**Kick-off: tilting rotary table for small machining centres**

Customers with three-axis machining centres want to cut five sides of a small part in one clamping. We will build a tilting rotary table that bolts to the machine table and adds two driven axes. We plan for 300 a year, at a works cost of no more than 8,000 euros each, motors included.

**It must fit**
- Machine table: 18 mm T-slots, 63, 80 or 100 mm apart, with M16 T-bolts.
- Customers' fixtures: a round face of 125 mm with four T-slots of 12 mm and a 30 H7 centre bore.
- Supplies: two 230 V servo drives in the machine, each for a motor of up to 1 kW; 24 V; shop air at 5.5 to 7 bar.
- Room: 620 mm long, 480 mm deep and 320 mm high above the machine table, through the whole tilt, without work or mating plugs. When level, the face may lie at most 250 mm above the machine table.
- Mass: at most 140 kg with motors, because it shares the machine table's load limit.

**It must do**
- Tilt from -20 to +110 degrees; turn endlessly on the other axis. Both axes reach 30 rpm.
- Carry 45 kg of work when level, plus 3,500 N of cutting thrust on the face when clamped.
- Turn against 75 N m of cutting torque on either axis.
- Hold 250 N m on the tilt axis and 120 N m on the rotary axis when clamped, at the lowest air pressure.
- Show no more than 80 arc seconds of play at the face. Play from wear must be reset on the machine, without taking the drive apart.
- Keep its position from rest if power or air fails.

It works in flood coolant and chips. Oil must stay in and coolant out.

## Design

**What the loads ask for**

Thrust and work together press on the face with 3,500 + 45 x 9.81 = 3,940 N. Clamped torque is more than three times the turning torque on the tilt axis. I therefore give each axis a brake for heavy cuts and size the gearing for 75 N m only.

**A cradle held at both ends**

A cantilevered cradle would be simpler to load. But the middle of the face is 115.5 mm from the middle of the tilt bearing, so that one bearing would take 3,940 x 0.1155 = 455 N m of overturning. A second bearing, 248 mm from the first, turns this into two plain reactions of about 2.1 and 1.8 kN; thrust at the rim of the face raises them to 3.0 and 2.7 kN at worst.

Driving both ends would be stiffer in twist. A second gear housing, however, is about 4 litres of iron, or 29 kg, against about 7 kg for a plain bracket. That takes the table past 140 kg, so one end drives and the other only supports.

The brake cylinder under the cradle swings widest, at 125 mm. With a 24 mm base and the tilt axis 160 mm up, 11 mm stays free beneath it. The face lies 64.5 mm above the axis, so it is 224.5 mm high when level.

**Where the rotary motor goes**

Under the cradle, a 70 mm square motor would swing its corners at 159 mm. With the same 11 mm of clearance the face would rise to about 259 mm, over the limit. Instead the motor is bolted into the hollow trunnion, close to the tilt axis, and swings inside a hood. It costs length, and its cables must wind in an open turn round the motor.

**Ninety to one, and no running back**

Direct-drive ring motors have no gear play, but they need costly motors and encoders and let go when power fails. The cost aim and the holding requirement both point to worms.

A single worm stage of 90 teeth at module 2.5 needs a wheel of 225 mm pitch diameter, wider than the whole cradle. I split the ratio: spur gears 60/32 and a 48-tooth wheel for tilt, 60/24 and 36 teeth for rotation. Both make 90, and both axes share the 60-tooth gear. At 3,000 motor rpm the axes turn at 33 rpm.

The worm has a pitch diameter of 30 mm and a mean lead of 7.85 mm, which is a lead angle of 4.8 degrees. At a friction of 0.10 it holds from rest and passes on about 43 percent of the work: 3.18 N m x 90 x 0.43 = about 120 N m. A 400 W motor with 1.27 N m would give only about 50 N m. The tilt motor also has a holding brake, since vibration can make a worm creep.

The wheels are tin bronze CuSn12 and the worms nitrided 31CrMoV9. At 75 N m the smaller wheel loads its worm with 75 / 0.045 = 1,670 N along the axis. A pair of taper roller bearings takes this both ways; the other end floats in a needle bearing.

**Taking up wear from outside**

The worm's two flanks have leads 0.24 mm apart, so its thread thickens along its length. Shifting it 1 mm takes up 0.24 / 7.85 = 0.03 mm. The bearing pair sits in a threaded sleeve, M50 x 1.5, with 4 mm of travel and a lock nut. The tilt sleeve is reached behind a round cover, the rotary one through a plug in the cradle's bottom. The pinions are 4 mm wider than the gear, so the teeth keep their full contact.

**Brakes that fit around a spindle**

Air presses two ring pistons in tandem. They pinch two 0.5 mm discs on the wheel between two 0.5 mm plates and the casting: four friction faces. For tilt, 265 cm2 at 5.5 bar gives 14.6 kN; springs and seals take 1.2 kN. Then 13.4 kN x 4 x 0.10 x 67 mm = 359 N m, or about 340 N m once the pack has flexed. The rotary brake comes to about 170 N m.

One piston alone would give about 180 and 90 N m, too little on both axes. The plates hang on four slotted straps that flex along the axis and carry torque without play. Twelve springs in each brake push the pistons back.

**Joints in the tilt line**

The cradle locates on a 60 mm spigot, with six M8 screws through the hollow spindle and three M6 from the cradle's side. If the screws slipped, two 8 mm pins on a 76 mm circle would carry 250 / 0.076 = 3.3 kN each, a shear of 65 MPa in the round one. The second is a diamond pin, so errors in hole distance do not stop assembly; its slimmer head, about 29 mm2, would see 110 MPa.

Crossed roller bearings carry both spindles and the trunnion. The trunnion's outer ring floats along the axis, so the cradle can grow with heat.

**Making 300 a year**

- Housing, cradle, trunnion and bracket are sand cast in GJL-300, then milled and bored. This pays for patterns but not for permanent moulds.
- The base is milled from C45 flat bar.
- Spindles, pistons, cylinders and the round worm cover are turned. Spur gears are hobbed in 42CrMo4.
- The wheels' throated teeth are milled, so the unequal leads need no special hob. The worms are finished on the lathe, nitrided and polished.
- Brake discs and plates are laser cut from spring steel.
- Enclosures, apart from one milled aluminium lid, are 2 mm DC01, laser cut, bent, welded and powder coated; this needs no moulds.

Bearings, motors, seals, valves, switches, sight glasses, plugs and screws are bought.

**Order of assembly**

1. Build the tilt housing: bearing, spindle, wheel, brake pack, worm set, spur gear, brake cylinder. Bolt it to the base from below.
2. Build the cradle the same way and add the trunnion.
3. Screw the cradle to the tilt spindle through the spindle's bore.
4. Slide on shim and bracket, fit the support bearing, align the axis, then bolt and dowel the bracket.
5. Fit faceplate, motors, dog ring, enclosures, switches, valves, cables and hoses.
6. Set the play, fill with oil, set zeros and limits, and close the lids.

**Check against the brief**

- Fixtures: the 125 mm face and its four 12 mm T-slots are met. The 30 mm bore has no H7 tolerance in the model yet; the drawing must add it.
- Machine table and supplies: met, with two 230 V motors of 1 kW, 24 V valves and brakes sized at 5.5 bar. The bolt slots reach all three T-slot distances, since M16 bolts fit from 59 to 101 mm off the middle; at 63 mm, washer, nut and bolt end must stay within 24 mm of height to clear the cradle.
- Room: met, at about 560 x 433 x 290 mm with the cradle swinging, within 620 x 480 x 320 mm. Face height: met, 224.5 mm of at most 250 mm.
- Mass: not yet shown. The estimate, 120 kg plus 6.7 kg of motors, is only 13.3 kg under the 140 kg limit; all pieces, oil and cables must be added up and the first table weighed.
- Travel: met, -30 to +120 degrees where -20 to +110 is asked, with switches 2 degrees and a fixed stop 10 degrees beyond. Endless rotation: met, as no stop or cable is tied to the rotary spindle.
- Speed: met, 33 rpm against 30.
- Work and thrust: to be tested.
- Turning torque: about 120 N m before seal drag and the imbalance of cradle and work; to be tested.
- Clamped torque: about 340 and 170 N m; to be tested, since it rests on a friction of 0.10 in oil.
- Play: with 0.01 mm at the worm, 44 arc seconds for tilt and 58 for rotation, spur gears included; to be tested. Resetting from outside: met, for 4 x 0.03 = 0.12 mm of wear, once the oil is drained.
- Holding from rest: to be tested.
- Sealing against coolant and loss of oil: to be tested.
- Cost: not costed; a priced parts list must be set against the 8,000 euros before release. Worm drives, shared gears and sleeves, and folded enclosures serve it.

**Weak spots that stay open**

- Only the motors have encoders, so the control cannot see gear play.
- The brakes need air; without it the worms have to hold, helped on the tilt axis by the motor's brake. If the rotary worm creeps when tested, its motor needs a brake too.
- The rotary drive's oil bath relies partly on tilting to wet the gearing, so long level running must be tested; if the teeth run dry, the fill of 0.28 litres must be raised.
- The swinging cables will wear, and if the rotary motor's only earth core breaks, a later insulation fault can make the cradle live. Safe earthing of the cradle is therefore missed: before release it needs a second earth lead to the base, which the model lacks. Its cross-section, its fixing points on bare metal, and a length and path that stay clear of the dog ring, switches, air hose and motor cables through the 170 degrees between the stops have to be worked out. A bending test must set how often the cables and this lead are changed.

design.py (build123d, millimetres) builds the pieces and their assembly, and ends with product, the parts list, where each made piece names the folder of its shop programs. Its other words: bodies: what moves as one, the first standing still; joins: how the copies of a body hold; joints: a tree, each at 0 in the pose drawn; stops: copies that meet at the end of a range; couples: gears, screws, belts and cables; springs: their two ends; order: each copy with the way it comes from, and how far; show: about six seconds of the product at work; stands: false if it is held, hung or bolted down; mounted: what a wall, door or bench holds; part_of: the larger machine; carries: the load of its use; yearly: how many are made in a year; spec: the ratings, loads, sizes and flows of such a product; harnesses: wires and cables with their ends, holds and runs, cut to length; fills: oil, gas, sand, potting or vacuum in a vessel, not drawn; tolerances: datums, sizes and fits that matter, by piece. Part 1 of 3:

FILE: design.py
import math
from collections import namedtuple
from functools import cache
from types import SimpleNamespace

from build123d import *


X, Y, Z = Vector(1, 0, 0), Vector(0, 1, 0), Vector(0, 0, 1)
FLIP = Rot(180, 0, 0)
ABOVE, BELOW = (Align.CENTER, Align.CENTER, Align.MIN), (Align.CENTER, Align.CENTER, Align.MAX)

# Standards
PITCH = {3: 0.5, 4: 0.7, 5: 0.8, 6: 1, 8: 1.25, 10: 1.5, 12: 1.75}
CLEAR = {3: 3.4, 4: 4.5, 5: 5.5, 6: 6.6, 8: 9, 10: 11, 12: 13.5}
HEAD = {3: 5.5, 4: 7, 5: 8.5, 6: 10, 8: 13, 10: 16, 12: 18}
KEY = {3: 2.5, 4: 3, 5: 4, 6: 5, 8: 6, 10: 8, 12: 10}
G18, G14, G12, G34 = 9.728, 13.157, 20.955, 26.441  # pipe threads G1/8, G1/4, G1/2, G3/4
PITCH |= {G18: 0.907, G14: 1.337, G12: 1.814, G34: 1.814}
SNUG, FIT, SLIDE, TIGHT, LEAD_IN = 0.02, 0.04, 0.1, 0.03, 1  # play of wheels, spigots and pistons, interference of press fits, chamfer
BREAK = 0.4  # chamfer of cut edges that a hand meets
CORD, GROOVE_W, GROOVE_H, SLIDING_H, SEAL_LEAD, PORT_SEAT = 2, 2.7, 1.55, 1.7, 0.7, (8, 1.2)  # O-rings: squeezed 20 % at rest, 12 % where they slide
CLINCH = {3: (4.2, 6.3, 1.5), 4: (5.4, 7.9, 2)}  # clinch nuts: hole, body, height
PIN, DOWEL = (5, 16), (8, 24)  # ISO 8734
DIAMOND_D, DIAMOND = 7.97, (6, 10.4)  # a diamond pin's head: across its lands, and the diagonals of its flats
SPINDLE_ZONE, WHEEL_ZONE = 0.01, 0.015  # position tolerances of the wheel pins' holes

# Layout
AXIS_Z, TABLE_X, WHEEL_X, HALF = 160, 236, 77.5, 112.5
POSE, TRIP, SWING = 45, 77, 85  # tilt as drawn; it works 75 each way, from -30 to +120, then trips a limit switch, then meets the stop
BASE_L, BASE_T, GUIDE_W, GUIDE_DEEP, GUIDE_X, GUIDE_Y = 377, 24, 18, 5, (50, 330), (-80, 80)  # guide blocks for T-slot 18, in either keyway
BOLT_PITCH, BOLT_Y, BOLT_SLOT = 100, 80, (58, 20, 6)  # for M16 in T-slots 63, 80 or 100 apart
HOUSING_W, HOUSING_TOP, KNEE_Y, KNEE_Z, KNEE_R, EDGE = 138, 272, -55, 207, 25, 1.5
HOUSING = [(-HALF, BASE_T), (HALF, BASE_T), (HALF, HOUSING_TOP), (KNEE_Y, HOUSING_TOP), (-HALF, KNEE_Z)]
SUMP_X = (63, 92)
SUMP = [(-48, 42), (48, 42), (48, 130), (76, 130), (76, 252), (-46, 252), (-94, 198), (-94, 130), (-48, 130)]
CRADLE_LEFT, CRADLE_RIGHT, CRADLE_TOP, CRADLE_FRONT, CRADLE_BACK, CRADLE_BOTTOM, CRADLE_BEVEL = -80, 88, 31, -105, 82, -85, 23
NECK_R, LIP_X = 58, -72  # the cradle's flange on the tilt spindle
PLATE_T, BOSS_R, BOSS_LEAD, JOURNAL_END, HOLLOW_R = 16, 70, 2, 140, 57  # trunnion
SUPPORT, SUPPORT_SEAT = (130, 160, 15), 14.8  # crossed roller bearing; its inner ring is nipped and its outer ring floats
BOSS_SEAL, SEAL_LIP = (2 * BOSS_R, SUPPORT[1], 12), 3
RING_X, FOOT_X, SHIM_T, FOOT_TOP, WAIST, SWING_R, RIM_ANGLE = 341.5, 326, 5, 49, 81, 126, 25  # bracket
SOLE = BASE_T + SHIM_T
FACE_D, FACE_T, FACE_BORE, FACE_HEIGHT = 125, 26.5, 30, 64.5
SLOT_START, SLOT_W, SLOT_ROOM, SLOT_HIGH, SLOT_FLOOR = 31.5, 12, 19, 8, 20  # T-slot 12
TICKS, TICK_R, TICK_L = 72, FACE_D / 2 + 0.2, (4.5, 3)
POINTER_R, POINTER_W, POINTER_H, POINTER_ANGLE, INDEX_L = 81, 10, 10, 225, 6
WORM_COVER_D, WORM_COVER_T, WORM_COVER_PCD, SINK_D = 91, 5, 81, 9
HATCH, HATCH_T, GASKET_T, WINDOW, WINDOW_AT = (115, 45), 10, 1, (66, 28, 6), (6.5, -1.5)  # inspection plate
HATCH_SEAT, HATCH_DEEP, WINDOW_DEEP = (HATCH[0] + 1, HATCH[1] + 1, 5), HATCH_T + 0.8 * GASKET_T, 40
MOTOR_PLATE_W, MOTOR_PLATE_Y, MOTOR_PLATE_Z = 154, 130, 26

# Drives; levels along a spindle are counted from the middle of its wheel
MODULE, WORM_D, WORM_L, WORM_ROOM, CENTRE_DEEP, WHEEL_W, WORM_BACKLASH, BACKLASH = 2.5, 30, 42, 37, 4, 18, 0.01, 0.04
LEAD, LEAD_STEP, TAKE_UP = math.pi * MODULE, 0.12, 4  # dual lead: each 1 that the sleeve is screwed in takes up 0.03 of backlash
GEAR_MODULE, GEAR_TEETH, GEAR_W, GEAR_BORE, PINION_L, GEAR_ROOM = 1.25, 60, 14, 14, 30, 80
PINION_W = GEAR_W + TAKE_UP
GEAR_SEAT, KEY_SIZE, KEY_DEEP, GEAR_KEYWAY = GEAR_BORE - 0.02, (10, 5), 3, 2.3  # DIN 6885
TAPER, NEEDLE, WORM_SEAL = (17, 40, 13.25), (20, 26, 16), (20, 35, 7)  # 30203, HK2016
CONE_SEAT, CUP_SEAT, NUT_THREAD = TAPER[0] + 0.02, TAPER[1] - 0.04, (29, 31.5, 43.5)  # M17 x 1: its relief, start and end from the shoulder
SLEEVE_D, SLEEVE_PITCH, SLEEVE_THREAD, SLEEVE_HEAD, SLEEVE_TOP = 50, 1.5, (14, 16.5, 33), 47, 42  # M50 x 1.5: its relief, start and end
SLEEVE_BORE, SLEEVE_SEAT, SLEEVE_TAP, SLEEVE_ROOM, SLEEVE_NUT, PAIR_L = SLEEVE_D - SLEEVE_PITCH, 25, 15, 72, (66, 7), 32.5
NOTCHES, NOTCH, NOTCH_DEEP = 16, 4, 6  # for a pin spanner; those of the sleeve also pass a key to the worm nut's radial screws
SHELF, NOSE_T, NOSE_BORE, SPIGOT_H, RETAINER_T = 32, 16, 20, 3, 6
BRAKE_FACE, FLOOR, STEP_H, PISTON_T, BARREL_H, DISC_T, DISC_GAP, DISC_RING_T, STROKE = -27, -60, 8.5, 6.5, 22, 0.5, 0.15, 2, 0.3
SPACER_T, FRONT_PISTON_Z = DISC_T + 2 * DISC_GAP, FLOOR + BARREL_H - PISTON_T
PLATE_Z = [BRAKE_FACE - k * (SPACER_T + DISC_T) for k in (1, 2)]
DISC_Z = [z + DISC_T + DISC_GAP for z in PLATE_Z]
WHEEL_L = WHEEL_W / 2 - DISC_Z[0] - DISC_T
SPRINGS, SPRING_D, SPRING_WIRE, SPRING_COILS, SPRING_L, SPRING_FREE = 12, 8, 1.2, 3, 9, 11.5
CLAMP_T, COVER_T, COVER_PCD, DOG_T, DOG_R, STOP_R, STOP_D, HOLDER_R, HOLDER_H, HOLDER_SLOT = 8, 3, 174, 6, 95, 92, 10, 104, 18, (9, 6)
DOG_EDGE = SWING + round(math.degrees(math.asin(STOP_D / 2 / DOG_R)))
SWITCH_ANGLES = {"LIMIT+": TRIP - DOG_EDGE, "LIMIT-": DOG_EDGE - TRIP, "HOME": DOG_EDGE - POSE}

# Enclosures: the middle line (y, z) of each folded sheet
SHEET, BEND_R, SOCKET_HOLE, GLAND_HOLE, WEEP_HOLE = 2, 3, 20.2, 12.2, 4
FOAM_T, FOAM_GAP, FOAM_W = 3, 2, 14  # gaskets of the lids: free and fitted thickness, width
HOOD_L, HOOD_R, HOOD_BACK, HOOD_BOTTOM, HOOD_WING, LIP = 162, 114, 164, 34, 20, 18
HOOD_TOP = AXIS_Z + HOOD_R
HOOD = [(HOOD_BACK, HOOD_BOTTOM + LIP), (HOOD_BACK, HOOD_BOTTOM), (-HOOD_R, HOOD_BOTTOM), (-HOOD_R, HOOD_TOP, HOOD_R), (HOOD_BACK, HOOD_TOP), (HOOD_BACK, HOOD_TOP - LIP)]
CASE_W, CASE_FRONT, CASE_BACK, CASE_BOTTOM, CASE_TOP = 150, MOTOR_PLATE_Y + 1.5 * SHEET, 288, 43, 289
CASE = [(CASE_FRONT, MOTOR_PLATE_Z), (CASE_FRONT, CASE_BOTTOM), (CASE_BACK, CASE_BOTTOM, 18), (CASE_BACK, CASE_TOP), (180, CASE_TOP), (CASE_FRONT, 250), (CASE_FRONT, 228)]
LID_AT, LID = Plane((0, 189, 227), x_dir=-Y, z_dir=-X).location, (108, 108, 10)
CASE_SEAL_AT, CASE_SEAL, CASE_SEAL_W = Plane((CASE_W / 2, MOTOR_PLATE_Y, 147), x_dir=-X, z_dir=Y).location, (142, 204, 9), 6
BOX_W, BOX_FRONT, BOX_BACK, BOX_BOTTOM, BOX_TOP = 122, 133, 244, 111, 285
BOX = [(BOX_BACK, BOX_BOTTOM + LIP), (BOX_BACK, BOX_BOTTOM), (BOX_FRONT, BOX_BOTTOM), (BOX_FRONT, BOX_TOP), (BOX_BACK, BOX_TOP), (BOX_BACK, BOX_TOP - LIP)]
NAMEPLATE, BADGE = (80, 50, 1), (120, 36, 18)  # the badge's length, height and lean
MANIFOLD, VALVE_X, VALVE_PORT = (70, 30, 50), (-28, -54), 9
ARM_R, ARM_W, ARM_L, ARM_FOOT = 57, 24, 124, 92  # cable arm
CLIP_D, CLIP_W, CLIP_T, CLIP_LINER, CLIP_BEND, CLIP_LEG = (6, 4), 12, 0.8, 1.5, 1.5, 1.8  # P-clips for power and encoder cable
ARM = [(ARM_FOOT, SHEET / 2), (ARM_R - SHEET / 2, SHEET / 2), (ARM_R - SHEET / 2, ARM_L)]


# ---- Places and holes: a place has its z pointing out of the metal

Holes = namedtuple("Holes", "kind places d depth pitch", defaults=[0])


def level(z):
    return Pos(0, 0, z)


def turn(angle):
    return Rot(0, 0, angle)


def ring(on, circle, count, start=0):
    return [on * turn(start + 360 * k / count) * Pos(circle / 2, 0) for k in range(count)]


def corners(on, length, width):
    return [on * Pos(i * length / 2, j * width / 2) for i in (-1, 1) for j in (-1, 1)]


def facing(way, *points):
    return [Plane(p, z_dir=way).location for p in points]


def lifted(places, by, flip=False):
    return [p * level(by) * (FLIP if flip else Pos()) for p in places]


def drilled(places, d, depth):
    return Holes("drill", places, d, depth)


def gallery(places, d, depth):
    """A way for air or oil; it ends in the drill's point."""
    return Holes("gallery", places, d, depth)


def reamed(places, d, depth):
    return Holes("ream", places, d, depth)


def gripping(places, d, depth):
    """Reamed under size, for a dowel that is pressed into steel."""
    return reamed(places, round(0.998 * d, 2), depth)


def bonding(places, d, depth):
    """Reamed over size, for a dowel that is set in grey iron with retaining compound."""
    return reamed(places, d + 0.03, depth)


def bored(places, d, depth):
    return Holes("bore", places, d, depth)


def lead_in(places, d, size=SEAL_LEAD):
    """The chamfer at the mouth of a bore that an O-ring enters or a hand meets."""
    return Holes("chamfer", places, d, size)


def tapped(places, d, depth, pitch=None):
    return Holes("tap", places, d, depth, pitch or PITCH[d])


def counterbored(places, m, depth, sunk):
    return drilled(places, CLEAR[m], depth), bored(places, HEAD[m] + 1, sunk)


def tap_drill(h):
    """Diameter and depth of the hole under a thread."""
    return round((h.d - h.pitch) * 20) / 20, h.depth + 2 * h.pitch


def cut(holes):
    for h in holes:
        with Locations(h.places):
            Cylinder(h.d / 2, h.depth, align=BELOW, mode=Mode.SUBTRACT)
            if h.kind == "tap":
                core, depth = tap_drill(h)
                Cylinder(core / 2, depth, align=BELOW, mode=Mode.SUBTRACT)
            if h.kind == "chamfer":
                Cone(h.d / 2, h.d / 2 + h.depth, h.depth, align=BELOW, mode=Mode.SUBTRACT)
        if h.kind == "gallery":
            with Locations(lifted(h.places, -h.depth, flip=True)):
                Cone(h.d / 2, 0, 0.3 * h.d, align=ABOVE, mode=Mode.SUBTRACT)


def turned(*points):
    """Revolves the outline (r, z) about z; a third number chamfers that corner."""
    with BuildSketch() as outline:
        Polygon([p[:2] for p in points])
        for r, z, size in (p for p in points if len(p) == 3):
            chamfer(outline.vertices().sort_by_distance((r, z, 0))[0], size)
    revolve(Plane.XZ * outline.sketch, Axis.Z)


def groove(r, z, deep=GROOVE_H, inward=True):
    """An O-ring groove about z: rising on an outside face, falling in a bore."""
    s = 1 if inward else -1
    return (r, z - s * GROOVE_W / 2), (r - s * deep, z - s * GROOVE_W / 2), (r - s * deep, z + s * GROOVE_W / 2), (r, z + s * GROOVE_W / 2)


def drive(**sizes):
    """One axis: its sizes, and the places that follow from them."""
    a = SimpleNamespace(**sizes)
    a.top = SHELF + a.bearing[2] + NOSE_T
    a.end = FLOOR - a.cover_t
    a.worm = Plane((0, -(MODULE * a.teeth + WORM_D) / 2, 0), x_dir=Y, z_dir=X).location
    a.thrust = a.worm * level(a.shoulder) * (FLIP if a.shoulder < 0 else Pos())
    a.motor_axis = a.worm * turn(a.motor_angle) * Pos(GEAR_MODULE * (GEAR_TEETH + a.pinion) / 2, 0)
    a.motor = a.motor_axis * level(a.motor_at)
    a.worm_phase = turn(-a.pose * a.teeth)
    a.pinion_phase = turn(180 + (180 + (a.motor_angle + a.pose * a.teeth) * GEAR_TEETH) / a.pinion)
    a.outer_screws = ring(level(SHELF), a.outer_pcd, a.bolts, a.bolt_start)
    a.inner_screws = ring(level(a.top), a.inner_pcd, a.bolts, a.bolt_start)
    a.wheel_screws = ring(Pos(), a.wheel_pcd, a.bolts)
    a.wheel_pins = ring(level(WHEEL_W / 2), a.wheel_pcd, 2, 180 / a.bolts)
    a.retainer_screws = ring(Pos(), a.retainer - 10, 6, 15)
    a.cover_screws = ring(FLIP, a.cover_pcd, 8, 22.5)
    a.motor_screws = ring(a.motor, a.motor_pcd, 4, 45)
    a.plate_screws = ring(Pos(), a.barrel - 13, 4, a.plate_start)
    a.springs = [place for angle in (35, 45, 55) for place in ring(Pos(), a.barrel - 13, SPRINGS // 3, a.plate_start + angle)]
    return a


# Motor seats: servo 80, and a 70 flange with the 75 circle and 60 spigot of IEC 60072. Ratios: 60/32 x 48 = 90 and 60/24 x 36 = 90
TILT = drive(teeth=48, pinion=32, pose=POSE, bearing=(80, 165, 22), race=124, inner_pcd=97, outer_pcd=148, bolts=10, bolt_start=0, nose=110, land=108, spigot=60,
             face=HOUSING_W - WHEEL_X, retainer=186, tail=60, bore=52, tail_seal=(60, 75, 8), wheel_pcd=70, throat=128, barrel=162, piston=152, hub=70, plate_start=45,
             cover=187, cover_t=WHEEL_X + FLOOR, cover_pcd=175, shoulder=-54.5, needle_at=56, gear_at=92,
             motor_angle=0, motor_at=MOTOR_PLATE_Y, motor_w=80, motor_l=153, motor_flange=8, motor_pcd=90, motor_m=6, motor_spigot=70, shaft=19, shaft_l=35, keyway=2.8)
ROTARY = drive(teeth=36, pinion=24, pose=0, bearing=(55, 120, 15), race=85, inner_pcd=65, outer_pcd=105, bolts=8, bolt_start=22.5, nose=90, land=79, spigot=50,
               face=56, retainer=140, tail=35, bore=25, tail_seal=(35, 47, 7), wheel_pcd=45, throat=97, barrel=136, piston=124, hub=56, plate_start=0,
               cover=160, cover_t=11, cover_pcd=147, shoulder=36.5, needle_at=-54, gear_at=80,
               motor_angle=22.5, motor_at=115, motor_w=70, motor_l=180, motor_flange=7.5, motor_pcd=75, motor_m=5, motor_spigot=60, shaft=14, shaft_l=30, keyway=2.3)

TILT_AT = Plane((WHEEL_X, 0, AXIS_Z), x_dir=Y, z_dir=X).location
LIFT = level(GUIDE_DEEP)  # heights count from the machine table; the guide blocks reach below it
TILTED = TILT_AT * turn(POSE)
CRADLE_AT = Pos(TABLE_X, 0, AXIS_Z) * Rot(POSE, 0, 0)
IN_CRADLE = level(CRADLE_TOP - ROTARY.face)
ROTARY_AT = CRADLE_AT * IN_CRADLE
SUPPORT_AT = TILT_AT * level(BASE_L - WHEEL_X)
CLAMPS_AT = TILT_AT * level(TABLE_X + JOURNAL_END - SUPPORT_SEAT + SUPPORT[2] - WHEEL_X)
NECK_X = WHEEL_X + TILT.top - TABLE_X
WORM_COVER_AT = TILT_AT * TILT.worm * level(-HALF) * FLIP
HATCH_AT = Plane((-7.5, CRADLE_FRONT, -21), x_dir=X, z_dir=-Y).location
MANIFOLD_AT = Pos(CASE_W + BOX_W - SHEET, 145, 205)
HOOD_LID_AT, HOOD_LID_INSET = Plane.YZ.offset(BASE_L + HOOD_L).location, 9
BOX_LID_AT, BOX_LID = Plane((CASE_W + BOX_W / 2, BOX_BACK + 1.5 * SHEET, (BOX_BOTTOM + BOX_TOP) / 2), x_dir=-X, z_dir=Y).location, (118, 136)
DOG_AT, ON_DOG = CLAMPS_AT * level(CLAMP_T), level(DOG_T) * turn(POSE + ROTARY.motor_angle - 45)


def across(x):
    """The place on the tilt axis at x, in the cradle."""
    return Plane.YZ.offset(x).location


HOUSING_SCREWS = facing(-Z, *[(x, y, BASE_T) for x in (20, 120) for y in (-65, 65)])
HOUSING_DOWELS = facing(-Z, (20, 35, BASE_T), (120, -35, BASE_T))
BRACKET_SCREWS = facing(Z, *[(x, y, BASE_T) for y in (-103, 103) for x in (336, 367)])
BRACKET_DOWELS = facing(-Z, *[(359, y, SOLE) for y in (-60, 60)])  # reamed once the axis is aligned
GUIDE_SCREWS = facing(-Z, *[(x, 0, GUIDE_DEEP) for x in GUIDE_X])
HOUSING_GLASS = facing(-Y, (68, -HALF, 152))
HOUSING_FILLER = facing(Z, (WHEEL_X, -12, HOUSING_TOP))
DRAINS = facing(-X, (0, -21, 43), (0, 94, 49))
OIL_PORTS = facing(-X, (0, -22, 59), (0, 94, 68))
TILT_AIR = facing(Y, (23, HALF, AXIS_Z))
TILT_BREATHER, ROTARY_BREATHER = facing(Y, (WHEEL_X, HALF, 210)), facing(X, (CRADLE_RIGHT, 28, 24))  # both open under a cover
CRADLE_FILLER = facing(Z, (0, -84, CRADLE_TOP))
SLEEVE_PORT = facing(-Z, (69.5, -63, CRADLE_BOTTOM))  # it drains the cradle, and opens on the notches of the worm's sleeve and its nut
HATCH_GLASS, HATCH_PLUG, HATCH_SCREWS = [Pos(-10.5, 0)], [Pos(25.5, -3)], corners(Pos(), 101, 34)
GLASS_SUNK, PLUG_SUNK = 4, 5
NOSE_SCREWS, NOSE_DOWELS, LIP_SCREWS = ring(Pos(), 36, 6), ring(Pos(), 76, 2), ring(Pos(), TILT.inner_pcd, 10, 54)[:3]
TRUNNION_SCREWS = facing(X, *[(CRADLE_RIGHT, y, z) for y, z in ((-92, 20), (46, 10), (70, -45), (-40, -74), (50, -74))])
TRUNNION_DOWELS = facing(X, (CRADLE_RIGHT, -74, 21), (CRADLE_RIGHT, 70, -68))
ROTARY_AIR = facing(X, (CRADLE_RIGHT, 0, -46))
FACE_SCREWS = ring(Pos(), 70, 4, 45)
POINTER_AT = level(CRADLE_TOP) * turn(POINTER_ANGLE) * Pos(POINTER_R, 0)
INNER_CLAMP_SCREWS, COVER_SCREWS, STOP_PIN = ring(Pos(), 122, 8), ring(Pos(), COVER_PCD, 8, 22.5), [Pos(STOP_R, 0)]
ARM_SCREWS = [Pos(0, r) for r in (72, 85)]
GREASE_PORT = SUPPORT_AT * turn(SWITCH_ANGLES["HOME"]) * facing(X, (HALF, 0, -18))
HOLDERS = [SUPPORT_AT * turn(angle) * Pos(HOLDER_R, 0, SHEET) for angle in SWITCH_ANGLES.values()]
HOLDER_SCREWS = [Pos(0, y) for y in (-10, 10)]
SWITCH_AT = Plane((6, 0, DOG_AT.position.X + DOG_T / 2 - BASE_L - SHEET), z_dir=X).location
HOOD_SCREWS = ring(SUPPORT_AT, 2 * HOLDER_R, 6, 60)[:5]
HOOD_HOLES = HOOD_SCREWS + [h * s * level(-SHEET) for h in HOLDERS for s in HOLDER_SCREWS]
HOOD_LID_SCREWS = [Pos(y, z) for y, z in ((-98, 50), (-16, 50), (66, 50), (148, 50), (148, 154), (148, 258), (74, 258), (0, 258), (-69, 229), (-98, 145))]
HOOD_SOCKETS = facing(Y, *[(x, HOOD_BACK + 1 + SHEET, z) for x, z in ((415, 238), (516, 238), (450, 160))])
MOTOR_PLATE_SCREWS = facing(Y, (WHEEL_X, HALF, 36), *[(x, HALF, z) for x in (20, 127) for z in (90, 230)])
MOTOR_PLATE_DOWELS = facing(Y, (20, HALF, 115), (127, HALF, 190))  # they fix the centres of the spur gears
EARTH_SCREW = facing(Z, (147, 121, HOUSING_TOP))  # it takes the machine's bonding strap
EARTH_STUDS = facing(-Z, (36, 240, CASE_BOTTOM - 1)) + facing(Y, (440, HOOD_BACK + 1 + SHEET, 200))  # in motor case and hood
WEEPS = facing(-Z, (75, 200, CASE_BOTTOM - 1), (400, 0, HOOD_BOTTOM - 1), (240, 220, BOX_BOTTOM - 1))
CASE_SCREWS = facing(Y, *[(x, MOTOR_PLATE_Y, z) for x in (40, 110) for z in (32, 236)])
CASE_SOCKETS = facing(Y, *[(x, CASE_BACK + 1, 110) for x in (20, 130)])
LID_SCREWS = corners(Pos(), LID[0] - 12, LID[1] - 12)
BOX_SCREWS = facing(X, *[(CASE_W, y, z) for y in (150, 228) for z in (160, 245)])
BOX_LID_SCREWS = [Pos(i * (BOX_LID[0] - FOAM_W) / 2, j * (BOX_LID[1] - FOAM_W) / 2) for i in (-1, 1) for j in (-1, 0, 1)]
BOX_SOCKET = facing(-Z, (CASE_W + 28, 212, BOX_BOTTOM - 1))
GLANDS = facing(-X, (CASE_W - SHEET, 156, 205)) + facing(X, (CASE_W + BOX_W, 148, 128)) + facing(-X, (BASE_L, 148, 128))
NAMEPLATES = [Plane((210, BOX_FRONT - 1, 236), x_dir=X, z_dir=-Y).location, Pos(92, 58, HOUSING_TOP) * turn(90)]
NAMEPLATE_SCREWS = corners(Pos(), NAMEPLATE[0] - 8, NAMEPLATE[1] - 8)
MANIFOLD_SCREWS = facing(X, (0, 8, -17), (0, 8, 17))
MANIFOLD_PORTS = facing(X, (0, 21, VALVE_PORT), (0, 21, -VALVE_PORT))  # supply and exhaust: G1/8 port
VALVES = [Plane((x, MANIFOLD[1], 0), x_dir=Z, z_dir=Y).location for x in VALVE_X]
VALVE_SCREWS = [Pos(x, 0) for x in (-17, 17)]
OUTLETS, SENSING = (facing(s * Z, *[(x, 9, s * MANIFOLD[2] / 2) for x in VALVE_X]) for s in (-1, 1))


def gearbox_holes(a, at):
    """What the housing and the cradle have alike: seats for spindle, brake and worm."""
    floor, seat = at * level(FLOOR), at * a.thrust * level(SLEEVE_SEAT)
    return [bored([at * level(a.face)], a.bearing[1], a.face - SHELF),
            bored([floor * FLIP], a.barrel, BRAKE_FACE - FLOOR),
            bored([at * level(SHELF)], a.throat, SHELF - BRAKE_FACE),
            bored([seat * level(35)], SLEEVE_ROOM, 35), tapped([seat], SLEEVE_D, SLEEVE_TAP, SLEEVE_PITCH), bored([seat], SLEEVE_BORE, SLEEVE_SEAT + 2.5),
            *[bored([at * a.thrust], d, 2 * abs(a.shoulder) + beyond)  # the worm's room; lead, seat and shoulder for the needle cup
              for d, beyond in ((WORM_ROOM, 0), (NEEDLE[1] + 0.2, 1.5), (NEEDLE[1] - 0.02, 1.5 + NEEDLE[2]), (NEEDLE[1] - 3, 24))],
            lead_in([at * level(a.face)], a.bearing[1]), lead_in([floor * FLIP], a.barrel),
            tapped(at * a.outer_screws, 5, 12 if a is ROTARY else 10),
            tapped(at * level(a.face) * a.retainer_screws, 4, 10),
            tapped(floor * a.cover_screws, 6, 13),
            tapped(lifted(at * a.plate_screws, BRAKE_FACE, flip=True), 5, 11 if a is ROTARY else 9),
            bored([floor * Pos(a.cover_pcd / 2, 0) * FLIP], *PORT_SEAT)]


# ---- Frame

BOLT_SLOTS = corners(Pos(TABLE_X, 0) * turn(90), 2 * BOLT_Y, BOLT_PITCH)
BASE_HOLES = [*counterbored(lifted(HOUSING_SCREWS, BASE_T), 12, BASE_T, 13), gripping(lifted(HOUSING_DOWELS, 0, flip=True), 8, 13),
              gripping(lifted(BRACKET_DOWELS, SOLE), 8, BASE_T), tapped(GUIDE_SCREWS + facing(-Z, *[(TABLE_X, y, GUIDE_DEEP) for y in GUIDE_Y]), 6, 11),
              tapped(BRACKET_SCREWS, 10, 17.5), tapped(facing(-Y, (313, -HALF, BASE_T / 2), (355, -HALF, BASE_T / 2)), 10, 16)]


def make_base():
    with BuildPart() as base:
        with Locations((BASE_L / 2, 0)):
            Box(BASE_L, 2 * HALF, BASE_T, align=ABOVE)
            chamfer(base.edges().filter_by(Axis.Z), BREAK)
            Box(BASE_L, GUIDE_W, GUIDE_DEEP, align=ABOVE, mode=Mode.SUBTRACT)
        with Locations((TABLE_X, 0)):
            Box(GUIDE_W, 2 * HALF, GUIDE_DEEP, align=ABOVE, mode=Mode.SUBTRACT)
        with BuildSketch():
            with Locations(BOLT_SLOTS):
                RectangleRounded(*BOLT_SLOT)
        extrude(amount=BASE_T, mode=Mode.SUBTRACT)
        cut(BASE_HOLES)
    return base.part


GUIDE_HOLES = counterbored([level(2 * GUIDE_DEEP)], 6, 2 * GUIDE_DEEP, 6.5)


def make_guide_block():
    with BuildPart() as block:
        Box(25, GUIDE_W - FIT, 2 * GUIDE_DEEP, align=ABOVE)
        chamfer(block.edges().filter_by(Axis.Z), 1)
        cut(GUIDE_HOLES)
    return block.part


HOUSING_RECESSES = [bored([TILT_AT * level(TILT.end) * FLIP], TILT.cover + 0.5, TILT.cover_t), bored([WORM_COVER_AT], WORM_COVER_D + 0.5, WORM_COVER_T),
                    bored(HOUSING_GLASS, 33, 2 * GLASS_SUNK), bored(HOUSING_FILLER, 28, PLUG_SUNK)]
HOUSING_HOLES = [*HOUSING_RECESSES, *[lead_in(h.places, h.d, BREAK) for h in HOUSING_RECESSES], lead_in(DRAINS, G14, BREAK), lead_in(OIL_PORTS, G18, BREAK),
                 *gearbox_holes(TILT, TILT_AT), lead_in([WORM_COVER_AT * level(-WORM_COVER_T)], SLEEVE_ROOM),
                 bored([TILT_AT * TILT.worm * level(HALF)], GEAR_ROOM, HALF - 84), bored([TILT_AT * TILT.worm * level(84)], *WORM_SEAL[1:]),
                 bored([TILT_AT * TILT.motor_axis * level(HALF)], 52, HALF - 88),
                 tapped(ring(WORM_COVER_AT * level(-WORM_COVER_T), WORM_COVER_PCD, 4, 45), 4, 9),
                 tapped(HOUSING_SCREWS, 12, 22), reamed(HOUSING_DOWELS, 8, 13), tapped(MOTOR_PLATE_SCREWS, 8, 14), reamed(MOTOR_PLATE_DOWELS, 8, 13),
                 tapped(TILT_BREATHER, G18, 9), drilled(TILT_BREATHER, 6, 42),
                 tapped(lifted(HOUSING_GLASS, -2 * GLASS_SUNK), G12, 12), tapped(lifted(HOUSING_FILLER, -PLUG_SUNK), G12, 16),
                 tapped(DRAINS, G14, 13), gallery(DRAINS, 8, 76), tapped(OIL_PORTS, G18, 11), gallery(OIL_PORTS, 6, 66),
                 tapped(facing(Z, (52, 55, HOUSING_TOP)), 10, 18), tapped(NAMEPLATES[1] * NAMEPLATE_SCREWS, 3, 6),
                 tapped(TILT_AIR, 5, 6), drilled(TILT_AIR, 3, HALF - TILT.cover_pcd / 2), drilled([TILT_AT * Pos(TILT.cover_pcd / 2, 0, FLOOR) * FLIP], 3.5, 8)]


def housing_outline():
    with BuildSketch() as outline:
        Polygon(HOUSING)
        fillet([v for v in outline.vertices() if v.X < 0 and v.Y > AXIS_Z], KNEE_R)
    return outline.sketch


def sump():
    with BuildPart() as room:
        with BuildSketch(Plane.YZ.offset(SUMP_X[0])) as outline:
            Polygon(SUMP)
            fillet(outline.vertices(), 10)
        extrude(amount=SUMP_X[1] - SUMP_X[0])
        fillet(room.faces().filter_by(Plane.YZ).edges(), 3)
    return room.part


def make_tilt_housing():
    with BuildPart() as housing:
        extrude(Plane.YZ * housing_outline(), HOUSING_W)
        chamfer([e for e in housing.faces().filter_by(Plane.YZ).edges() if e.center().Z > BASE_T + 1 and e.center().Y < HALF - 1], EDGE)
        sole, back = housing.faces().sort_by(Axis.Z)[0], housing.faces().sort_by(Axis.Y)[-1]
        chamfer([e for e in housing.edges() if (e in sole.edges()) != (e in back.edges()) and e.length > 2 * EDGE], BREAK)
        add(sump(), mode=Mode.SUBTRACT)
        cut(HOUSING_HOLES)
    return housing.part


CRADLE_HOLES = [*gearbox_holes(ROTARY, IN_CRADLE), bored([IN_CRADLE * ROTARY.motor_axis * level(CRADLE_RIGHT)], 40, 14),
                bored([IN_CRADLE * ROTARY.worm * level(CRADLE_RIGHT)], GEAR_ROOM, 14), tapped(SLEEVE_PORT, G34, 15), drilled(SLEEVE_PORT, 24, 29),
                bored(ROTARY_BREATHER, *PORT_SEAT), drilled(ROTARY_BREATHER, 3, 38),
                bored([across(NECK_X) * FLIP], TILT.spigot, SPIGOT_H + 0.5), tapped(lifted(across(NECK_X) * NOSE_SCREWS, SPIGOT_H + 0.5, flip=True), 8, 16),
                reamed(lifted(across(NECK_X) * NOSE_DOWELS, 0, flip=True), 8, 13), drilled(lifted(across(NECK_X) * LIP_SCREWS, 0, flip=True), CLEAR[6], LIP_X - NECK_X),
                tapped(TRUNNION_SCREWS, 8, 15), reamed(TRUNNION_DOWELS[:1], 8, 13), bonding(TRUNNION_DOWELS[1:], 8, 13),
                bored(CRADLE_FILLER, 28, PLUG_SUNK), tapped(lifted(CRADLE_FILLER, -PLUG_SUNK), G12, 14), drilled(CRADLE_FILLER, 12, 42),
                tapped(facing(Z, (57, -92, CRADLE_TOP), (-59, 61, CRADLE_TOP)), 8, 13), tapped([POINTER_AT], 4, 8),
                tapped(HATCH_AT * level(-HATCH_DEEP) * HATCH_SCREWS, 4, 7),
                bored(ROTARY_AIR, *PORT_SEAT), drilled(ROTARY_AIR, 3, CRADLE_RIGHT - ROTARY.cover_pcd / 2), drilled(facing(-Z, (ROTARY.cover_pcd / 2, 0, CRADLE_BOTTOM)), 3.5, 41)]


def cradle_outline():
    with BuildSketch() as outline:
        Polygon((CRADLE_FRONT, CRADLE_TOP), (CRADLE_FRONT, CRADLE_BOTTOM + CRADLE_BEVEL), (CRADLE_FRONT + CRADLE_BEVEL, CRADLE_BOTTOM), (CRADLE_BACK, CRADLE_BOTTOM), (CRADLE_BACK, CRADLE_TOP))
        chamfer(outline.vertices().group_by(Axis.Y)[-1], LEAD_IN)
    return outline.sketch


def make_cradle():
    with BuildPart() as cradle:
        extrude(Plane.YZ.offset(CRADLE_LEFT) * cradle_outline(), CRADLE_RIGHT - CRADLE_LEFT)
        chamfer(cradle.edges().sort_by_distance((0, CRADLE_BACK, CRADLE_BOTTOM))[0], BREAK)
        with BuildSketch(Plane.YZ.offset(NECK_X)):
            Circle(NECK_R)
        extrude(amount=LIP_X - NECK_X)
        chamfer(cradle.edges().sort_by_distance((LIP_X, 0, NECK_R))[0], BREAK)
        with BuildSketch(Plane(HATCH_AT)):
            RectangleRounded(*HATCH_SEAT)
        extrude(amount=-HATCH_DEEP, mode=Mode.SUBTRACT)
        with BuildSketch(Plane(HATCH_AT * Pos(WINDOW_AT))):  # the window on the worm
            RectangleRounded(*WINDOW)
        extrude(amount=-WINDOW_DEEP, mode=Mode.SUBTRACT)
        cut(CRADLE_HOLES)
    return cradle.part


TRUNNION_SEATS = bored(lifted(TRUNNION_SCREWS, ROTARY.motor_at - CRADLE_RIGHT), 14, 20)
MOTOR_SEAL_SEAT = bored([IN_CRADLE * ROTARY.motor], ROTARY.motor_spigot + 4, PORT_SEAT[1])
TRUNNION_HOLES = [bored([across(JOURNAL_END)], 2 * HOLLOW_R, JOURNAL_END - ROTARY.motor_at), bored([IN_CRADLE * ROTARY.worm * level(CRADLE_RIGHT) * FLIP], GEAR_ROOM, 12),
                  bored([IN_CRADLE * ROTARY.motor_axis * level(CRADLE_RIGHT) * FLIP], ROTARY.motor_spigot, ROTARY.motor_at - CRADLE_RIGHT),
                  drilled(lifted(TRUNNION_SCREWS, 0, flip=True), CLEAR[8], ROTARY.motor_at - CRADLE_RIGHT), reamed(lifted(TRUNNION_DOWELS, 0, flip=True), 8, 12.5),
                  drilled(lifted(ROTARY_AIR + ROTARY_BREATHER, 0, flip=True), 3, ROTARY.motor_at - CRADLE_RIGHT), tapped(lifted(ROTARY_BREATHER, ROTARY.motor_at - CRADLE_RIGHT), G18, 9),
                  TRUNNION_SEATS, MOTOR_SEAL_SEAT, tapped(lifted(ROTARY_AIR, ROTARY.motor_at - CRADLE_RIGHT), 5, 6),
                  tapped(IN_CRADLE * ROTARY.motor_screws, 5, 10), tapped(across(JOURNAL_END) * INNER_CLAMP_SCREWS, 4, 13)]


def make_trunnion():  # it closes the cradle's gear room on a film of flange sealant
    seat, shoulder = SUPPORT[0] / 2, JOURNAL_END - SUPPORT_SEAT
    with BuildPart() as journal:
        turned((0, CRADLE_RIGHT), (BOSS_R, CRADLE_RIGHT), (BOSS_R, shoulder, BOSS_LEAD), (seat, shoulder), (seat, JOURNAL_END, LEAD_IN), (0, JOURNAL_END))
    with BuildPart() as trunnion:
        with BuildSketch(Plane.YZ.offset(CRADLE_RIGHT)) as plate:
            add(cradle_outline())
            Circle(BOSS_R)
            fillet([v for v in plate.vertices() if abs(v.Y - CRADLE_TOP) < 0.1 and abs(v.X) < BOSS_R], 6.5)  # the cutter's radius
        extrude(amount=PLATE_T)
        add(Plane.YZ * journal.part)
        cut(TRUNNION_HOLES)
    return trunnion.part


BRACKET_HOLES = [bored([SUPPORT_AT], 2 * BOSS_R + 1, BASE_L - RING_X), bored([SUPPORT_AT], SUPPORT[1], BASE_L - RING_X - SEAL_LIP),
                 tapped(SUPPORT_AT * COVER_SCREWS + HOOD_HOLES, 5, 12), bonding(SUPPORT_AT * STOP_PIN, STOP_D, 18), tapped(GREASE_PORT, 6, 7.5), drilled(GREASE_PORT, 3, 34),
                 drilled(lifted(BRACKET_SCREWS, SHIM_T, flip=True), CLEAR[10], FOOT_TOP - SOLE), reamed(BRACKET_DOWELS, 8, 14)]


def bracket_outline():
    with BuildSketch() as outline:
        with Locations((0, AXIS_Z)):
            Circle(HALF)
        with Locations((0, SOLE)):
            Rectangle(2 * WAIST, AXIS_Z - SOLE, align=(Align.CENTER, Align.MIN))
            Rectangle(2 * HALF, FOOT_TOP - SOLE, align=(Align.CENTER, Align.MIN))
        fillet([v for v in outline.vertices() if abs(abs(v.X) - WAIST) < 0.1], 11)
    return outline.sketch


def bracket_toe():
    """The part of the foot that lies under the swinging cradle."""
    with BuildSketch() as outline:
        with Locations((0, SOLE)):
            Rectangle(2 * HALF, FOOT_TOP - SOLE, align=(Align.CENTER, Align.MIN))
        with Locations((0, AXIS_Z)):
            Circle(SWING_R, mode=Mode.SUBTRACT)
    return outline.sketch


def make_support_bracket():
    with BuildPart() as bracket:
        extrude(Plane.YZ.offset(RING_X) * bracket_outline(), BASE_L - RING_X)
        extrude(Plane.YZ.offset(FOOT_X) * bracket_toe(), RING_X - FOOT_X)
        with BuildLine(Plane((RING_X, 0, AXIS_Z), x_dir=Y, z_dir=X)) as rim:  # the ring's chamfer runs out above the waist
            arc = CenterArc((0, 0), HALF, -RIM_ANGLE, 180 + 2 * RIM_ANGLE)
            for at, length in ((0, -20), (1, 20)):
                Line(arc @ at, arc @ at + (arc % at) * length)
        with BuildSketch(Plane(rim.wire() @ 0, x_dir=X, z_dir=rim.wire() % 0)):
            RegularPolygon(EDGE, 4)
        sweep(path=rim.wire(), mode=Mode.SUBTRACT)
        cut(BRACKET_HOLES)
    return bracket.part


def make_bracket_shim():
    with BuildPart() as shim:
        with Locations(((FOOT_X + BASE_L) / 2, 0, BASE_T)):
            Box(BASE_L - FOOT_X, 2 * HALF, SHIM_T, align=ABOVE)
        cut([drilled(lifted(BRACKET_SCREWS, SHIM_T), CLEAR[10], SHIM_T), drilled(lifted(BRACKET_DOWELS, SHIM_T), CLEAR[8], SHIM_T)])
    return shim.part


MOTOR_PLATE_T = MOTOR_PLATE_Y - HALF
MOTOR_PLATE_HOLES = [bored([TILT_AT * TILT.motor], TILT.motor_spigot, MOTOR_PLATE_T), tapped(TILT_AT * TILT.motor_screws, 6, 11),
                     *counterbored(lifted(MOTOR_PLATE_SCREWS, MOTOR_PLATE_T), 8, MOTOR_PLATE_T, 9), drilled(lifted(TILT_AIR + TILT_BREATHER, MOTOR_PLATE_T), 18, MOTOR_PLATE_T),
                     tapped(CASE_SCREWS, 4, 8), tapped(EARTH_SCREW, 4, 10), gripping(lifted(MOTOR_PLATE_DOWELS, 0, flip=True), 8, 13), bored([TILT_AT * TILT.worm * level(HALF) * FLIP], 22, TAKE_UP)]


def case_seal_outline():
    with BuildSketch() as outline:
        RectangleRounded(*CASE_SEAL)
        offset(amount=-CASE_SEAL_W, mode=Mode.SUBTRACT)
    return outline.sketch


def make_motor_plate():
    with BuildPart() as plate:
        with Locations((0, HALF, MOTOR_PLATE_Z)):
            Box(MOTOR_PLATE_W, MOTOR_PLATE_T, HOUSING_TOP - MOTOR_PLATE_Z, align=Align.MIN)
        fillet(plate.edges().filter_by(Axis.Y), 3)
        extrude(CASE_SEAL_AT * case_seal_outline(), -FOAM_GAP, mode=Mode.SUBTRACT)
        cut(MOTOR_PLATE_HOLES)
    return plate.part


# ---- Table

FACEPLATE_HOLES = counterbored(lifted(FACE_SCREWS, FACE_T), 8, FACE_T, 16)


def make_faceplate():
    recess = ROTARY.spigot / 2
    with BuildPart() as plate:
        turned((recess, 0), (FACE_D / 2, 0, BREAK), (FACE_D / 2, FACE_T, 0.5), (FACE_BORE / 2, FACE_T, 0.5), (FACE_BORE / 2, SPIGOT_H + 0.5), (recess, SPIGOT_H + 0.5))
        for width, height in ((SLOT_W, SLOT_FLOOR), (SLOT_ROOM, SLOT_HIGH)):
            with BuildSketch(Plane.XY.offset(FACE_T - SLOT_FLOOR)):
                with PolarLocations(SLOT_START + FACE_D / 4, 4):
                    SlotCenterToCenter(FACE_D / 2, width)
            extrude(amount=height, mode=Mode.SUBTRACT)
        for k, length in enumerate(TICK_L):
            with PolarLocations(TICK_R, TICKS // 2, 360 * k / TICKS):
                Cylinder(0.5, length, align=ABOVE, mode=Mode.SUBTRACT)
        cut(FACEPLATE_HOLES)
    return plate.part


POINTER_TIP, POINTER_STEP = FACE_D / 2 + 1 - POINTER_R, ROTARY.retainer / 2 + 0.5 - POINTER_R
POINTER_HOLES = [drilled([level(POINTER_H)], CLEAR[4], POINTER_H)]


def pointer_outline():
    with BuildSketch() as outline:
        Circle(POINTER_W / 2)
        Rectangle(-POINTER_TIP, POINTER_W, align=(Align.MAX, Align.CENTER))
    return outline.sketch


def make_pointer():
    with BuildPart() as pointer:
        extrude(pointer_outline(), POINTER_H)
        with Locations((POINTER_STEP, 0)):
            Box(20, 20, RETAINER_T + 0.5, align=(Align.MAX, Align.CENTER, Align.MIN), mode=Mode.SUBTRACT)
        with BuildSketch(Plane((POINTER_TIP, 0, POINTER_H))):  # index line
            SlotCenterToCenter(2 * INDEX_L, 1)
        extrude(amount=-0.3, mode=Mode.SUBTRACT)
        cut(POINTER_HOLES)
    return pointer.part


# ---- Spindles

def spindle_holes(a):
    nose = level(a.top)
    own = [tapped(nose * FACE_SCREWS, 8, 11.5)] if a is ROTARY else [drilled(lifted(NOSE_SCREWS, a.top + SPIGOT_H), CLEAR[8], NOSE_T), gripping(nose * NOSE_DOWELS, 8, 12.5), tapped(nose * LIP_SCREWS, 6, 10)]
    return [*counterbored(a.inner_screws, 5, NOSE_T, 5.5), tapped(lifted(turn(-90) * a.wheel_screws, WHEEL_W / 2, flip=True), 5, 12),
            gripping(lifted(turn(-90) * a.wheel_pins, 0, flip=True), PIN[0], 9), *own]


def make_spindle(a):
    tail, seat, shoulder, end = (a.tail - FIT) / 2, a.bearing[0] / 2, a.top - NOSE_T, a.top + SPIGOT_H
    inside = [(a.bore / 2, end, 0.5)] if a is ROTARY else [(NOSE_BORE / 2, end), (NOSE_BORE / 2, end - NOSE_T), (a.bore / 2, end - NOSE_T)]
    with BuildPart() as spindle:
        turned((a.bore / 2, a.end, 0.5), (tail, a.end, 0.8), (tail, WHEEL_W / 2), (seat, WHEEL_W / 2, 0.5), (seat, shoulder), (a.land / 2, shoulder), (a.land / 2, shoulder + 1), (a.nose / 2, shoulder + 1),
               (a.nose / 2, a.top, 0.8), ((a.spigot - FIT) / 2, a.top), ((a.spigot - FIT) / 2, end, 0.5), *inside)
        cut(spindle_holes(a))
    return spindle.part


def retainer_holes(a):
    return counterbored(lifted(a.retainer_screws, RETAINER_T), 4, RETAINER_T, 4)


def make_seal_retainer(a):
    spigot, seat = (a.bearing[1] - SLIDE) / 2, a.nose / 2 + 10
    with BuildPart() as retainer:
        turned((seat, -5.5, 0.5), (spigot, -5.5, 0.5), *groove(spigot, -2.7), (spigot, 0), (a.retainer / 2, 0), (a.retainer / 2, RETAINER_T, 0.5),
               (a.nose / 2 + 0.5, RETAINER_T), (a.nose / 2 + 0.5, 4), (seat, 4))
        cut(retainer_holes(a))
    return retainer.part


FLINGER_HOLES = [tapped(ring(level(5), 67, 3), 4, 5)]  # for a puller


def make_flinger():
    bore, rim = (TILT.tail - FIT - TIGHT) / 2, TILT.tail_seal[1] / 2 - 0.3
    with BuildPart() as flinger:
        turned((bore, 0, BREAK), (rim, 0, 0.5), (rim, 5), (bore, 5, 0.5))
        cut(FLINGER_HOLES)
    return flinger.part


def make_flat_ring(bore, rim, thick, holes):
    """Brake discs with their rings and spacers, bearing clamp and cover."""
    with BuildPart() as flat:
        with BuildSketch():
            Circle(rim / 2)
            Circle(bore / 2, mode=Mode.SUBTRACT)
        extrude(amount=thick)
        cut(holes)
    return flat.part


def wheel_holes(a, top, depth):
    return [drilled(lifted(a.wheel_screws, top), CLEAR[5], depth)]


INNER_CLAMP_HOLES = [drilled(lifted(INNER_CLAMP_SCREWS, CLAMP_T), CLEAR[4], CLAMP_T)]
DOG_HOLES = [drilled(lifted(INNER_CLAMP_SCREWS, DOG_T), CLEAR[4], DOG_T), tapped(ON_DOG * ARM_SCREWS, 4, DOG_T)]


def make_inner_clamp():
    return make_flat_ring(2 * HOLLOW_R, 139, CLAMP_T, INNER_CLAMP_HOLES)


def make_bearing_cover():
    return make_flat_ring(2 * BOSS_R, 2 * DOG_R, COVER_T, [drilled(lifted(COVER_SCREWS, COVER_T), CLEAR[5], COVER_T), drilled(lifted(STOP_PIN, COVER_T), STOP_D + 1, COVER_T)])


def make_dog_ring():
    """Each flank of its sector passes a limit switch before it meets the stop pin."""
    with BuildPart() as dog:
        with BuildSketch():
            Polygon((0, 0), *[Vector(r, STOP_D / 2).rotate(Axis.Z, SWING) for r in (HOLLOW_R, 2 * DOG_R)], (-2 * DOG_R, 0))
            mirror(about=Plane.XZ)
            Circle(BOSS_R)
            Circle(DOG_R, mode=Mode.INTERSECT)
            Circle(HOLLOW_R, mode=Mode.SUBTRACT)
        extrude(amount=DOG_T)
        cut(DOG_HOLES)
    return dog.part


HOLDER_HOLES = [tapped([SWITCH_AT], 8, 12, pitch=1)]  # sensor M8


def make_switch_holder():
    with BuildPart() as holder:
        Box(12, 32, HOLDER_H, align=ABOVE)
        fillet(holder.edges().filter_by(Axis.Z), 2)
        with BuildSketch():  # the slots set the switching point
            with Locations(HOLDER_SCREWS):
                SlotOverall(*HOLDER_SLOT, rotation=90)
        extrude(amount=HOLDER_H, mode=Mode.SUBTRACT)
        cut(HOLDER_HOLES)
    return holder.part


# ---- Worm drives

def toothed(module, teeth):
    """Involute teeth of 20 degrees, one centred on +x."""
    pitch = module * teeth / 2
    base, root, tip = pitch * math.cos(math.radians(20)), pitch - 1.25 * module, pitch + module
    involute = lambda r: math.tan(angle := math.acos(min(base / r, 1))) - angle
    half = lambda r: math.degrees((math.pi * module / 2 - BACKLASH) / (2 * pitch) + involute(pitch) - involute(r))
    polar = lambda r, angle: Vector(r, 0).rotate(Axis.Z, angle)
    radii, step = [root + (tip - root) * k / 5 for k in range(6)], 360 / teeth
    with BuildSketch() as outline:
        with BuildLine():
            for at in (k * step for k in range(teeth)):
                Spline([polar(r, at - half(r)) for r in radii])
                RadiusArc(polar(tip, at - half(tip)), polar(tip, at + half(tip)), -tip)
                Spline([polar(r, at + half(r)) for r in radii[::-1]])
                Line(polar(root, at + half(root)), polar(root, at + step - half(root)))
        make_face()
    return outline.sketch


def flank_lead(a, side):
    """The thread thickens toward the sleeve, so screwing the sleeve in takes up backlash."""
    return LEAD - side * math.copysign(LEAD_STEP, a.shoulder)


def wheel_gap(a, z):
    """The gap that the worm's thread sweeps between two teeth, at the level z."""
    centres, slope, flanks = (MODULE * a.teeth + WORM_D) / 2, math.tan(math.radians(20)), []
    deepest = math.sqrt((WORM_D / 2 + 1.25 * MODULE) ** 2 - z ** 2)
    for side in (1, -1):
        lead, points = flank_lead(a, side), []
        rolling = lead * a.teeth / math.tau
        for u in (deepest - (deepest - WORM_D / 2 + MODULE) * k / 5 for k in range(6)):
            r = math.hypot(u, z)
            along = lead * math.atan2(z, u) / math.tau + side * (LEAD / 4 - WORM_BACKLASH / 2 + (r - WORM_D / 2) * slope)
            contact = (centres - u - rolling) / (side * slope * u / r - lead / math.tau * z / r ** 2)
            points.append(Vector(centres - u, contact).rotate(Axis.Z, math.degrees((along - contact) / rolling) + (side < 0) * 360 / a.teeth))
        flanks.append(points)
    with BuildSketch(Plane.XY.offset(z)) as gap:
        with BuildLine():
            for points in flanks:
                Spline(points)
            roots, *_, tips = zip(*flanks)
            ThreePointArc(roots[0], (roots[0] + roots[1]).normalized() * (centres - deepest - 0.35), roots[1])
            Polyline(tips[0], *[tip.normalized() * (centres - WORM_D / 2 + 2 * MODULE) for tip in tips], tips[1])
        make_face()
    return gap.sketch


def wheel_blank(a):
    bore, hub, tip, foot = (a.tail - FIT + SNUG) / 2, a.wheel_pcd / 2 + 6, MODULE * (a.teeth / 2 + 1), WHEEL_W / 2 - WHEEL_L
    with BuildPart() as blank:
        turned((bore, foot), (hub, foot), (hub, -WHEEL_W / 2), (tip, -WHEEL_W / 2), (tip, WHEEL_W / 2), (bore, WHEEL_W / 2, 0.5))
    return blank.part


def worm_wheel_holes(a):
    return [*wheel_holes(a, WHEEL_W / 2, WHEEL_L), reamed(a.wheel_pins, PIN[0], 9)]


def make_worm_wheel(a):  # its throated teeth are milled, not hobbed
    gap = loft([wheel_gap(a, k * (WHEEL_W + 1) / 4) for k in range(-2, 3)])
    with BuildPart() as wheel:
        add(wheel_blank(a))
        with PolarLocations(0, a.teeth):
            add(gap, mode=Mode.SUBTRACT)
        cut(worm_wheel_holes(a))
    return wheel.part


def worm_blank(a):
    """Needle journal, thread, seat and thread for the taper roller pair, and the gear's seat."""
    neck, tip, journal, seat, s, end = 11.5, WORM_D / 2 + MODULE, NEEDLE[0] / 2, TAPER[0] / 2, abs(a.shoulder), a.gear_at + GEAR_W - 0.5
    thread = [(neck, -WORM_L / 2), (tip, -WORM_L / 2, 2), (tip, WORM_L / 2, 2), (neck, WORM_L / 2)]
    relief, start, stop = (s + z for z in NUT_THREAD)
    pair = [(neck, s), (CONE_SEAT / 2, s), (CONE_SEAT / 2, relief), (seat - 0.8, relief), (seat - 0.8, start), (seat, start), (seat, stop, 0.6)]
    gear = [(GEAR_SEAT / 2, a.gear_at), (GEAR_SEAT / 2, end, 0.5), (0, end)]
    with BuildPart() as blank:
        if a.shoulder > 0:
            turned((0, a.needle_at - 1), (journal, a.needle_at - 1, 1), (journal, -32), (neck, -32), *thread, *pair, *gear)
        else:
            turned((0, -pair[-1][1]), *[(p[0], -p[1], *p[2:]) for p in pair[::-1]], *thread, (neck, 50), (journal, 50), (journal, a.gear_at, 1), *gear)
    return blank.part

def worm_gap(a, turn_no):
    """One turn of the gap between the threads; each flank has its own lead."""
    rails = []
    for side, r in ((-1, WORM_D / 2 - 1.25 * MODULE), (1, WORM_D / 2 - 1.25 * MODULE), (1, WORM_D / 2 + 1.5 * MODULE), (-1, WORM_D / 2 + 1.5 * MODULE)):
        lead = flank_lead(a, side)
        rails.append(Edge.make_helix(lead, lead, r, (0, 0, turn_no * lead + side * (LEAD / 4 + (r - WORM_D / 2) * math.tan(math.radians(20))))))
    walls = [Face.make_surface_from_curves(p, q) for p, q in zip(rails, rails[1:] + rails[:1])]
    return Solid(Shell(walls + [Face(Wire.make_polygon([rail @ t for rail in rails])) for t in (0, 1)]))


def worm_holes(a):
    return [tapped([level(a.gear_at + GEAR_W - 0.5)], 5, 9)]


def key_place(a):
    return Plane((GEAR_BORE / 2 - KEY_DEEP, 0, a.gear_at + GEAR_W / 2), x_dir=Z, z_dir=X).location  # keyed shaft 14


def make_worm(a):  # its flanks are finished on the lathe, nitrided and polished, not carburised and ground
    with BuildPart() as worm:
        add(worm_blank(a))
        for k in range(-4, 4):
            add(worm_gap(a, k), mode=Mode.SUBTRACT)
        add(key_place(a) * make_key(), mode=Mode.SUBTRACT)
        cut(worm_holes(a))
        with Locations(worm.faces().sort_by(Axis.Z)[0].center()):  # centre hole
            Cone(CENTRE_DEEP * math.tan(math.radians(30)), 0, CENTRE_DEEP, align=ABOVE, mode=Mode.SUBTRACT)
    return worm.part


def make_worm_sleeve():
    """Its pilot centres the bearings and its thread shifts the worm."""
    pilot, major, head, seat, (relief, start, stop) = (SLEEVE_BORE - FIT) / 2, SLEEVE_D / 2, SLEEVE_HEAD / 2, CUP_SEAT / 2, SLEEVE_THREAD
    with BuildPart() as sleeve:
        turned((seat, 2, 0.5), (pilot, 2, 0.5), (pilot, relief), (head, relief), (head, start), (major, start), (major, stop, 1), (head, stop), (head, SLEEVE_TOP), (seat + 0.5, SLEEVE_TOP),
               (seat + 0.5, PAIR_L), (seat, PAIR_L - 1), (seat, PAIR_L - TAPER[2]), (seat - 3, PAIR_L - TAPER[2]), (seat - 3, TAPER[2]), (seat, TAPER[2]))
        with Locations(ring(level(SLEEVE_TOP), SLEEVE_HEAD, NOTCHES)):
            Box(3 * NOTCH, NOTCH, NOTCH_DEEP, align=BELOW, mode=Mode.SUBTRACT)
    return sleeve.part


def make_sleeve_nut():
    bore, rim, thick = SLEEVE_D / 2, SLEEVE_NUT[0] / 2, SLEEVE_NUT[1]
    with BuildPart() as nut:
        turned((bore, 0), (rim, 0, 0.5), (rim, thick, 0.5), (bore, thick))
        with BuildSketch():
            with PolarLocations(rim, NOTCHES):
                SlotOverall(2 * NOTCH, NOTCH)
        extrude(amount=thick, mode=Mode.SUBTRACT)
    return nut.part


def keyed_bore(d, width, depth):
    Hole(d / 2)
    Box(d / 2 + depth, width, 3 * PINION_L, align=(Align.MIN, Align.CENTER, Align.CENTER), mode=Mode.SUBTRACT)


def make_spur_gear():
    with BuildPart() as gear:
        extrude(toothed(GEAR_MODULE, GEAR_TEETH), GEAR_W, dir=Z)
        keyed_bore(GEAR_BORE, KEY_SIZE[1], GEAR_KEYWAY)  # keyed hub 14
    return gear.part


def pinion_holes(a):
    return [tapped(facing(-X, (-a.shaft / 2 - 6, 0, PINION_L - 7)), 5, 7)]


def make_pinion(a):
    with BuildPart() as pinion:
        extrude(toothed(GEAR_MODULE, a.pinion), PINION_W, dir=Z)
        Cylinder(a.shaft / 2 + 6, PINION_L, align=ABOVE)
        keyed_bore(a.shaft, a.motor_m, a.keyway)  # keyed hub 19, keyed hub 14
        cut(pinion_holes(a))
    return pinion.part


WORM_COVER_SCREWS = ring(Pos(), WORM_COVER_PCD, 4, 45)
JACK_HOLES = tapped(ring(Pos(), WORM_COVER_PCD, 2, 90), 4, WORM_COVER_T)


def make_worm_cover():
    spigot = (SLEEVE_ROOM - SLIDE) / 2
    with BuildPart() as cover:
        turned((0, -11), (spigot, -11, 0.8), *groove(spigot, -7.7), (spigot, -WORM_COVER_T), (WORM_COVER_D / 2, -WORM_COVER_T), (WORM_COVER_D / 2, 0), (0, 0))
        with Locations(WORM_COVER_SCREWS):
            CounterSinkHole(CLEAR[4] / 2, SINK_D / 2, counter_sink_angle=90)
        cut([JACK_HOLES])
    return cover.part
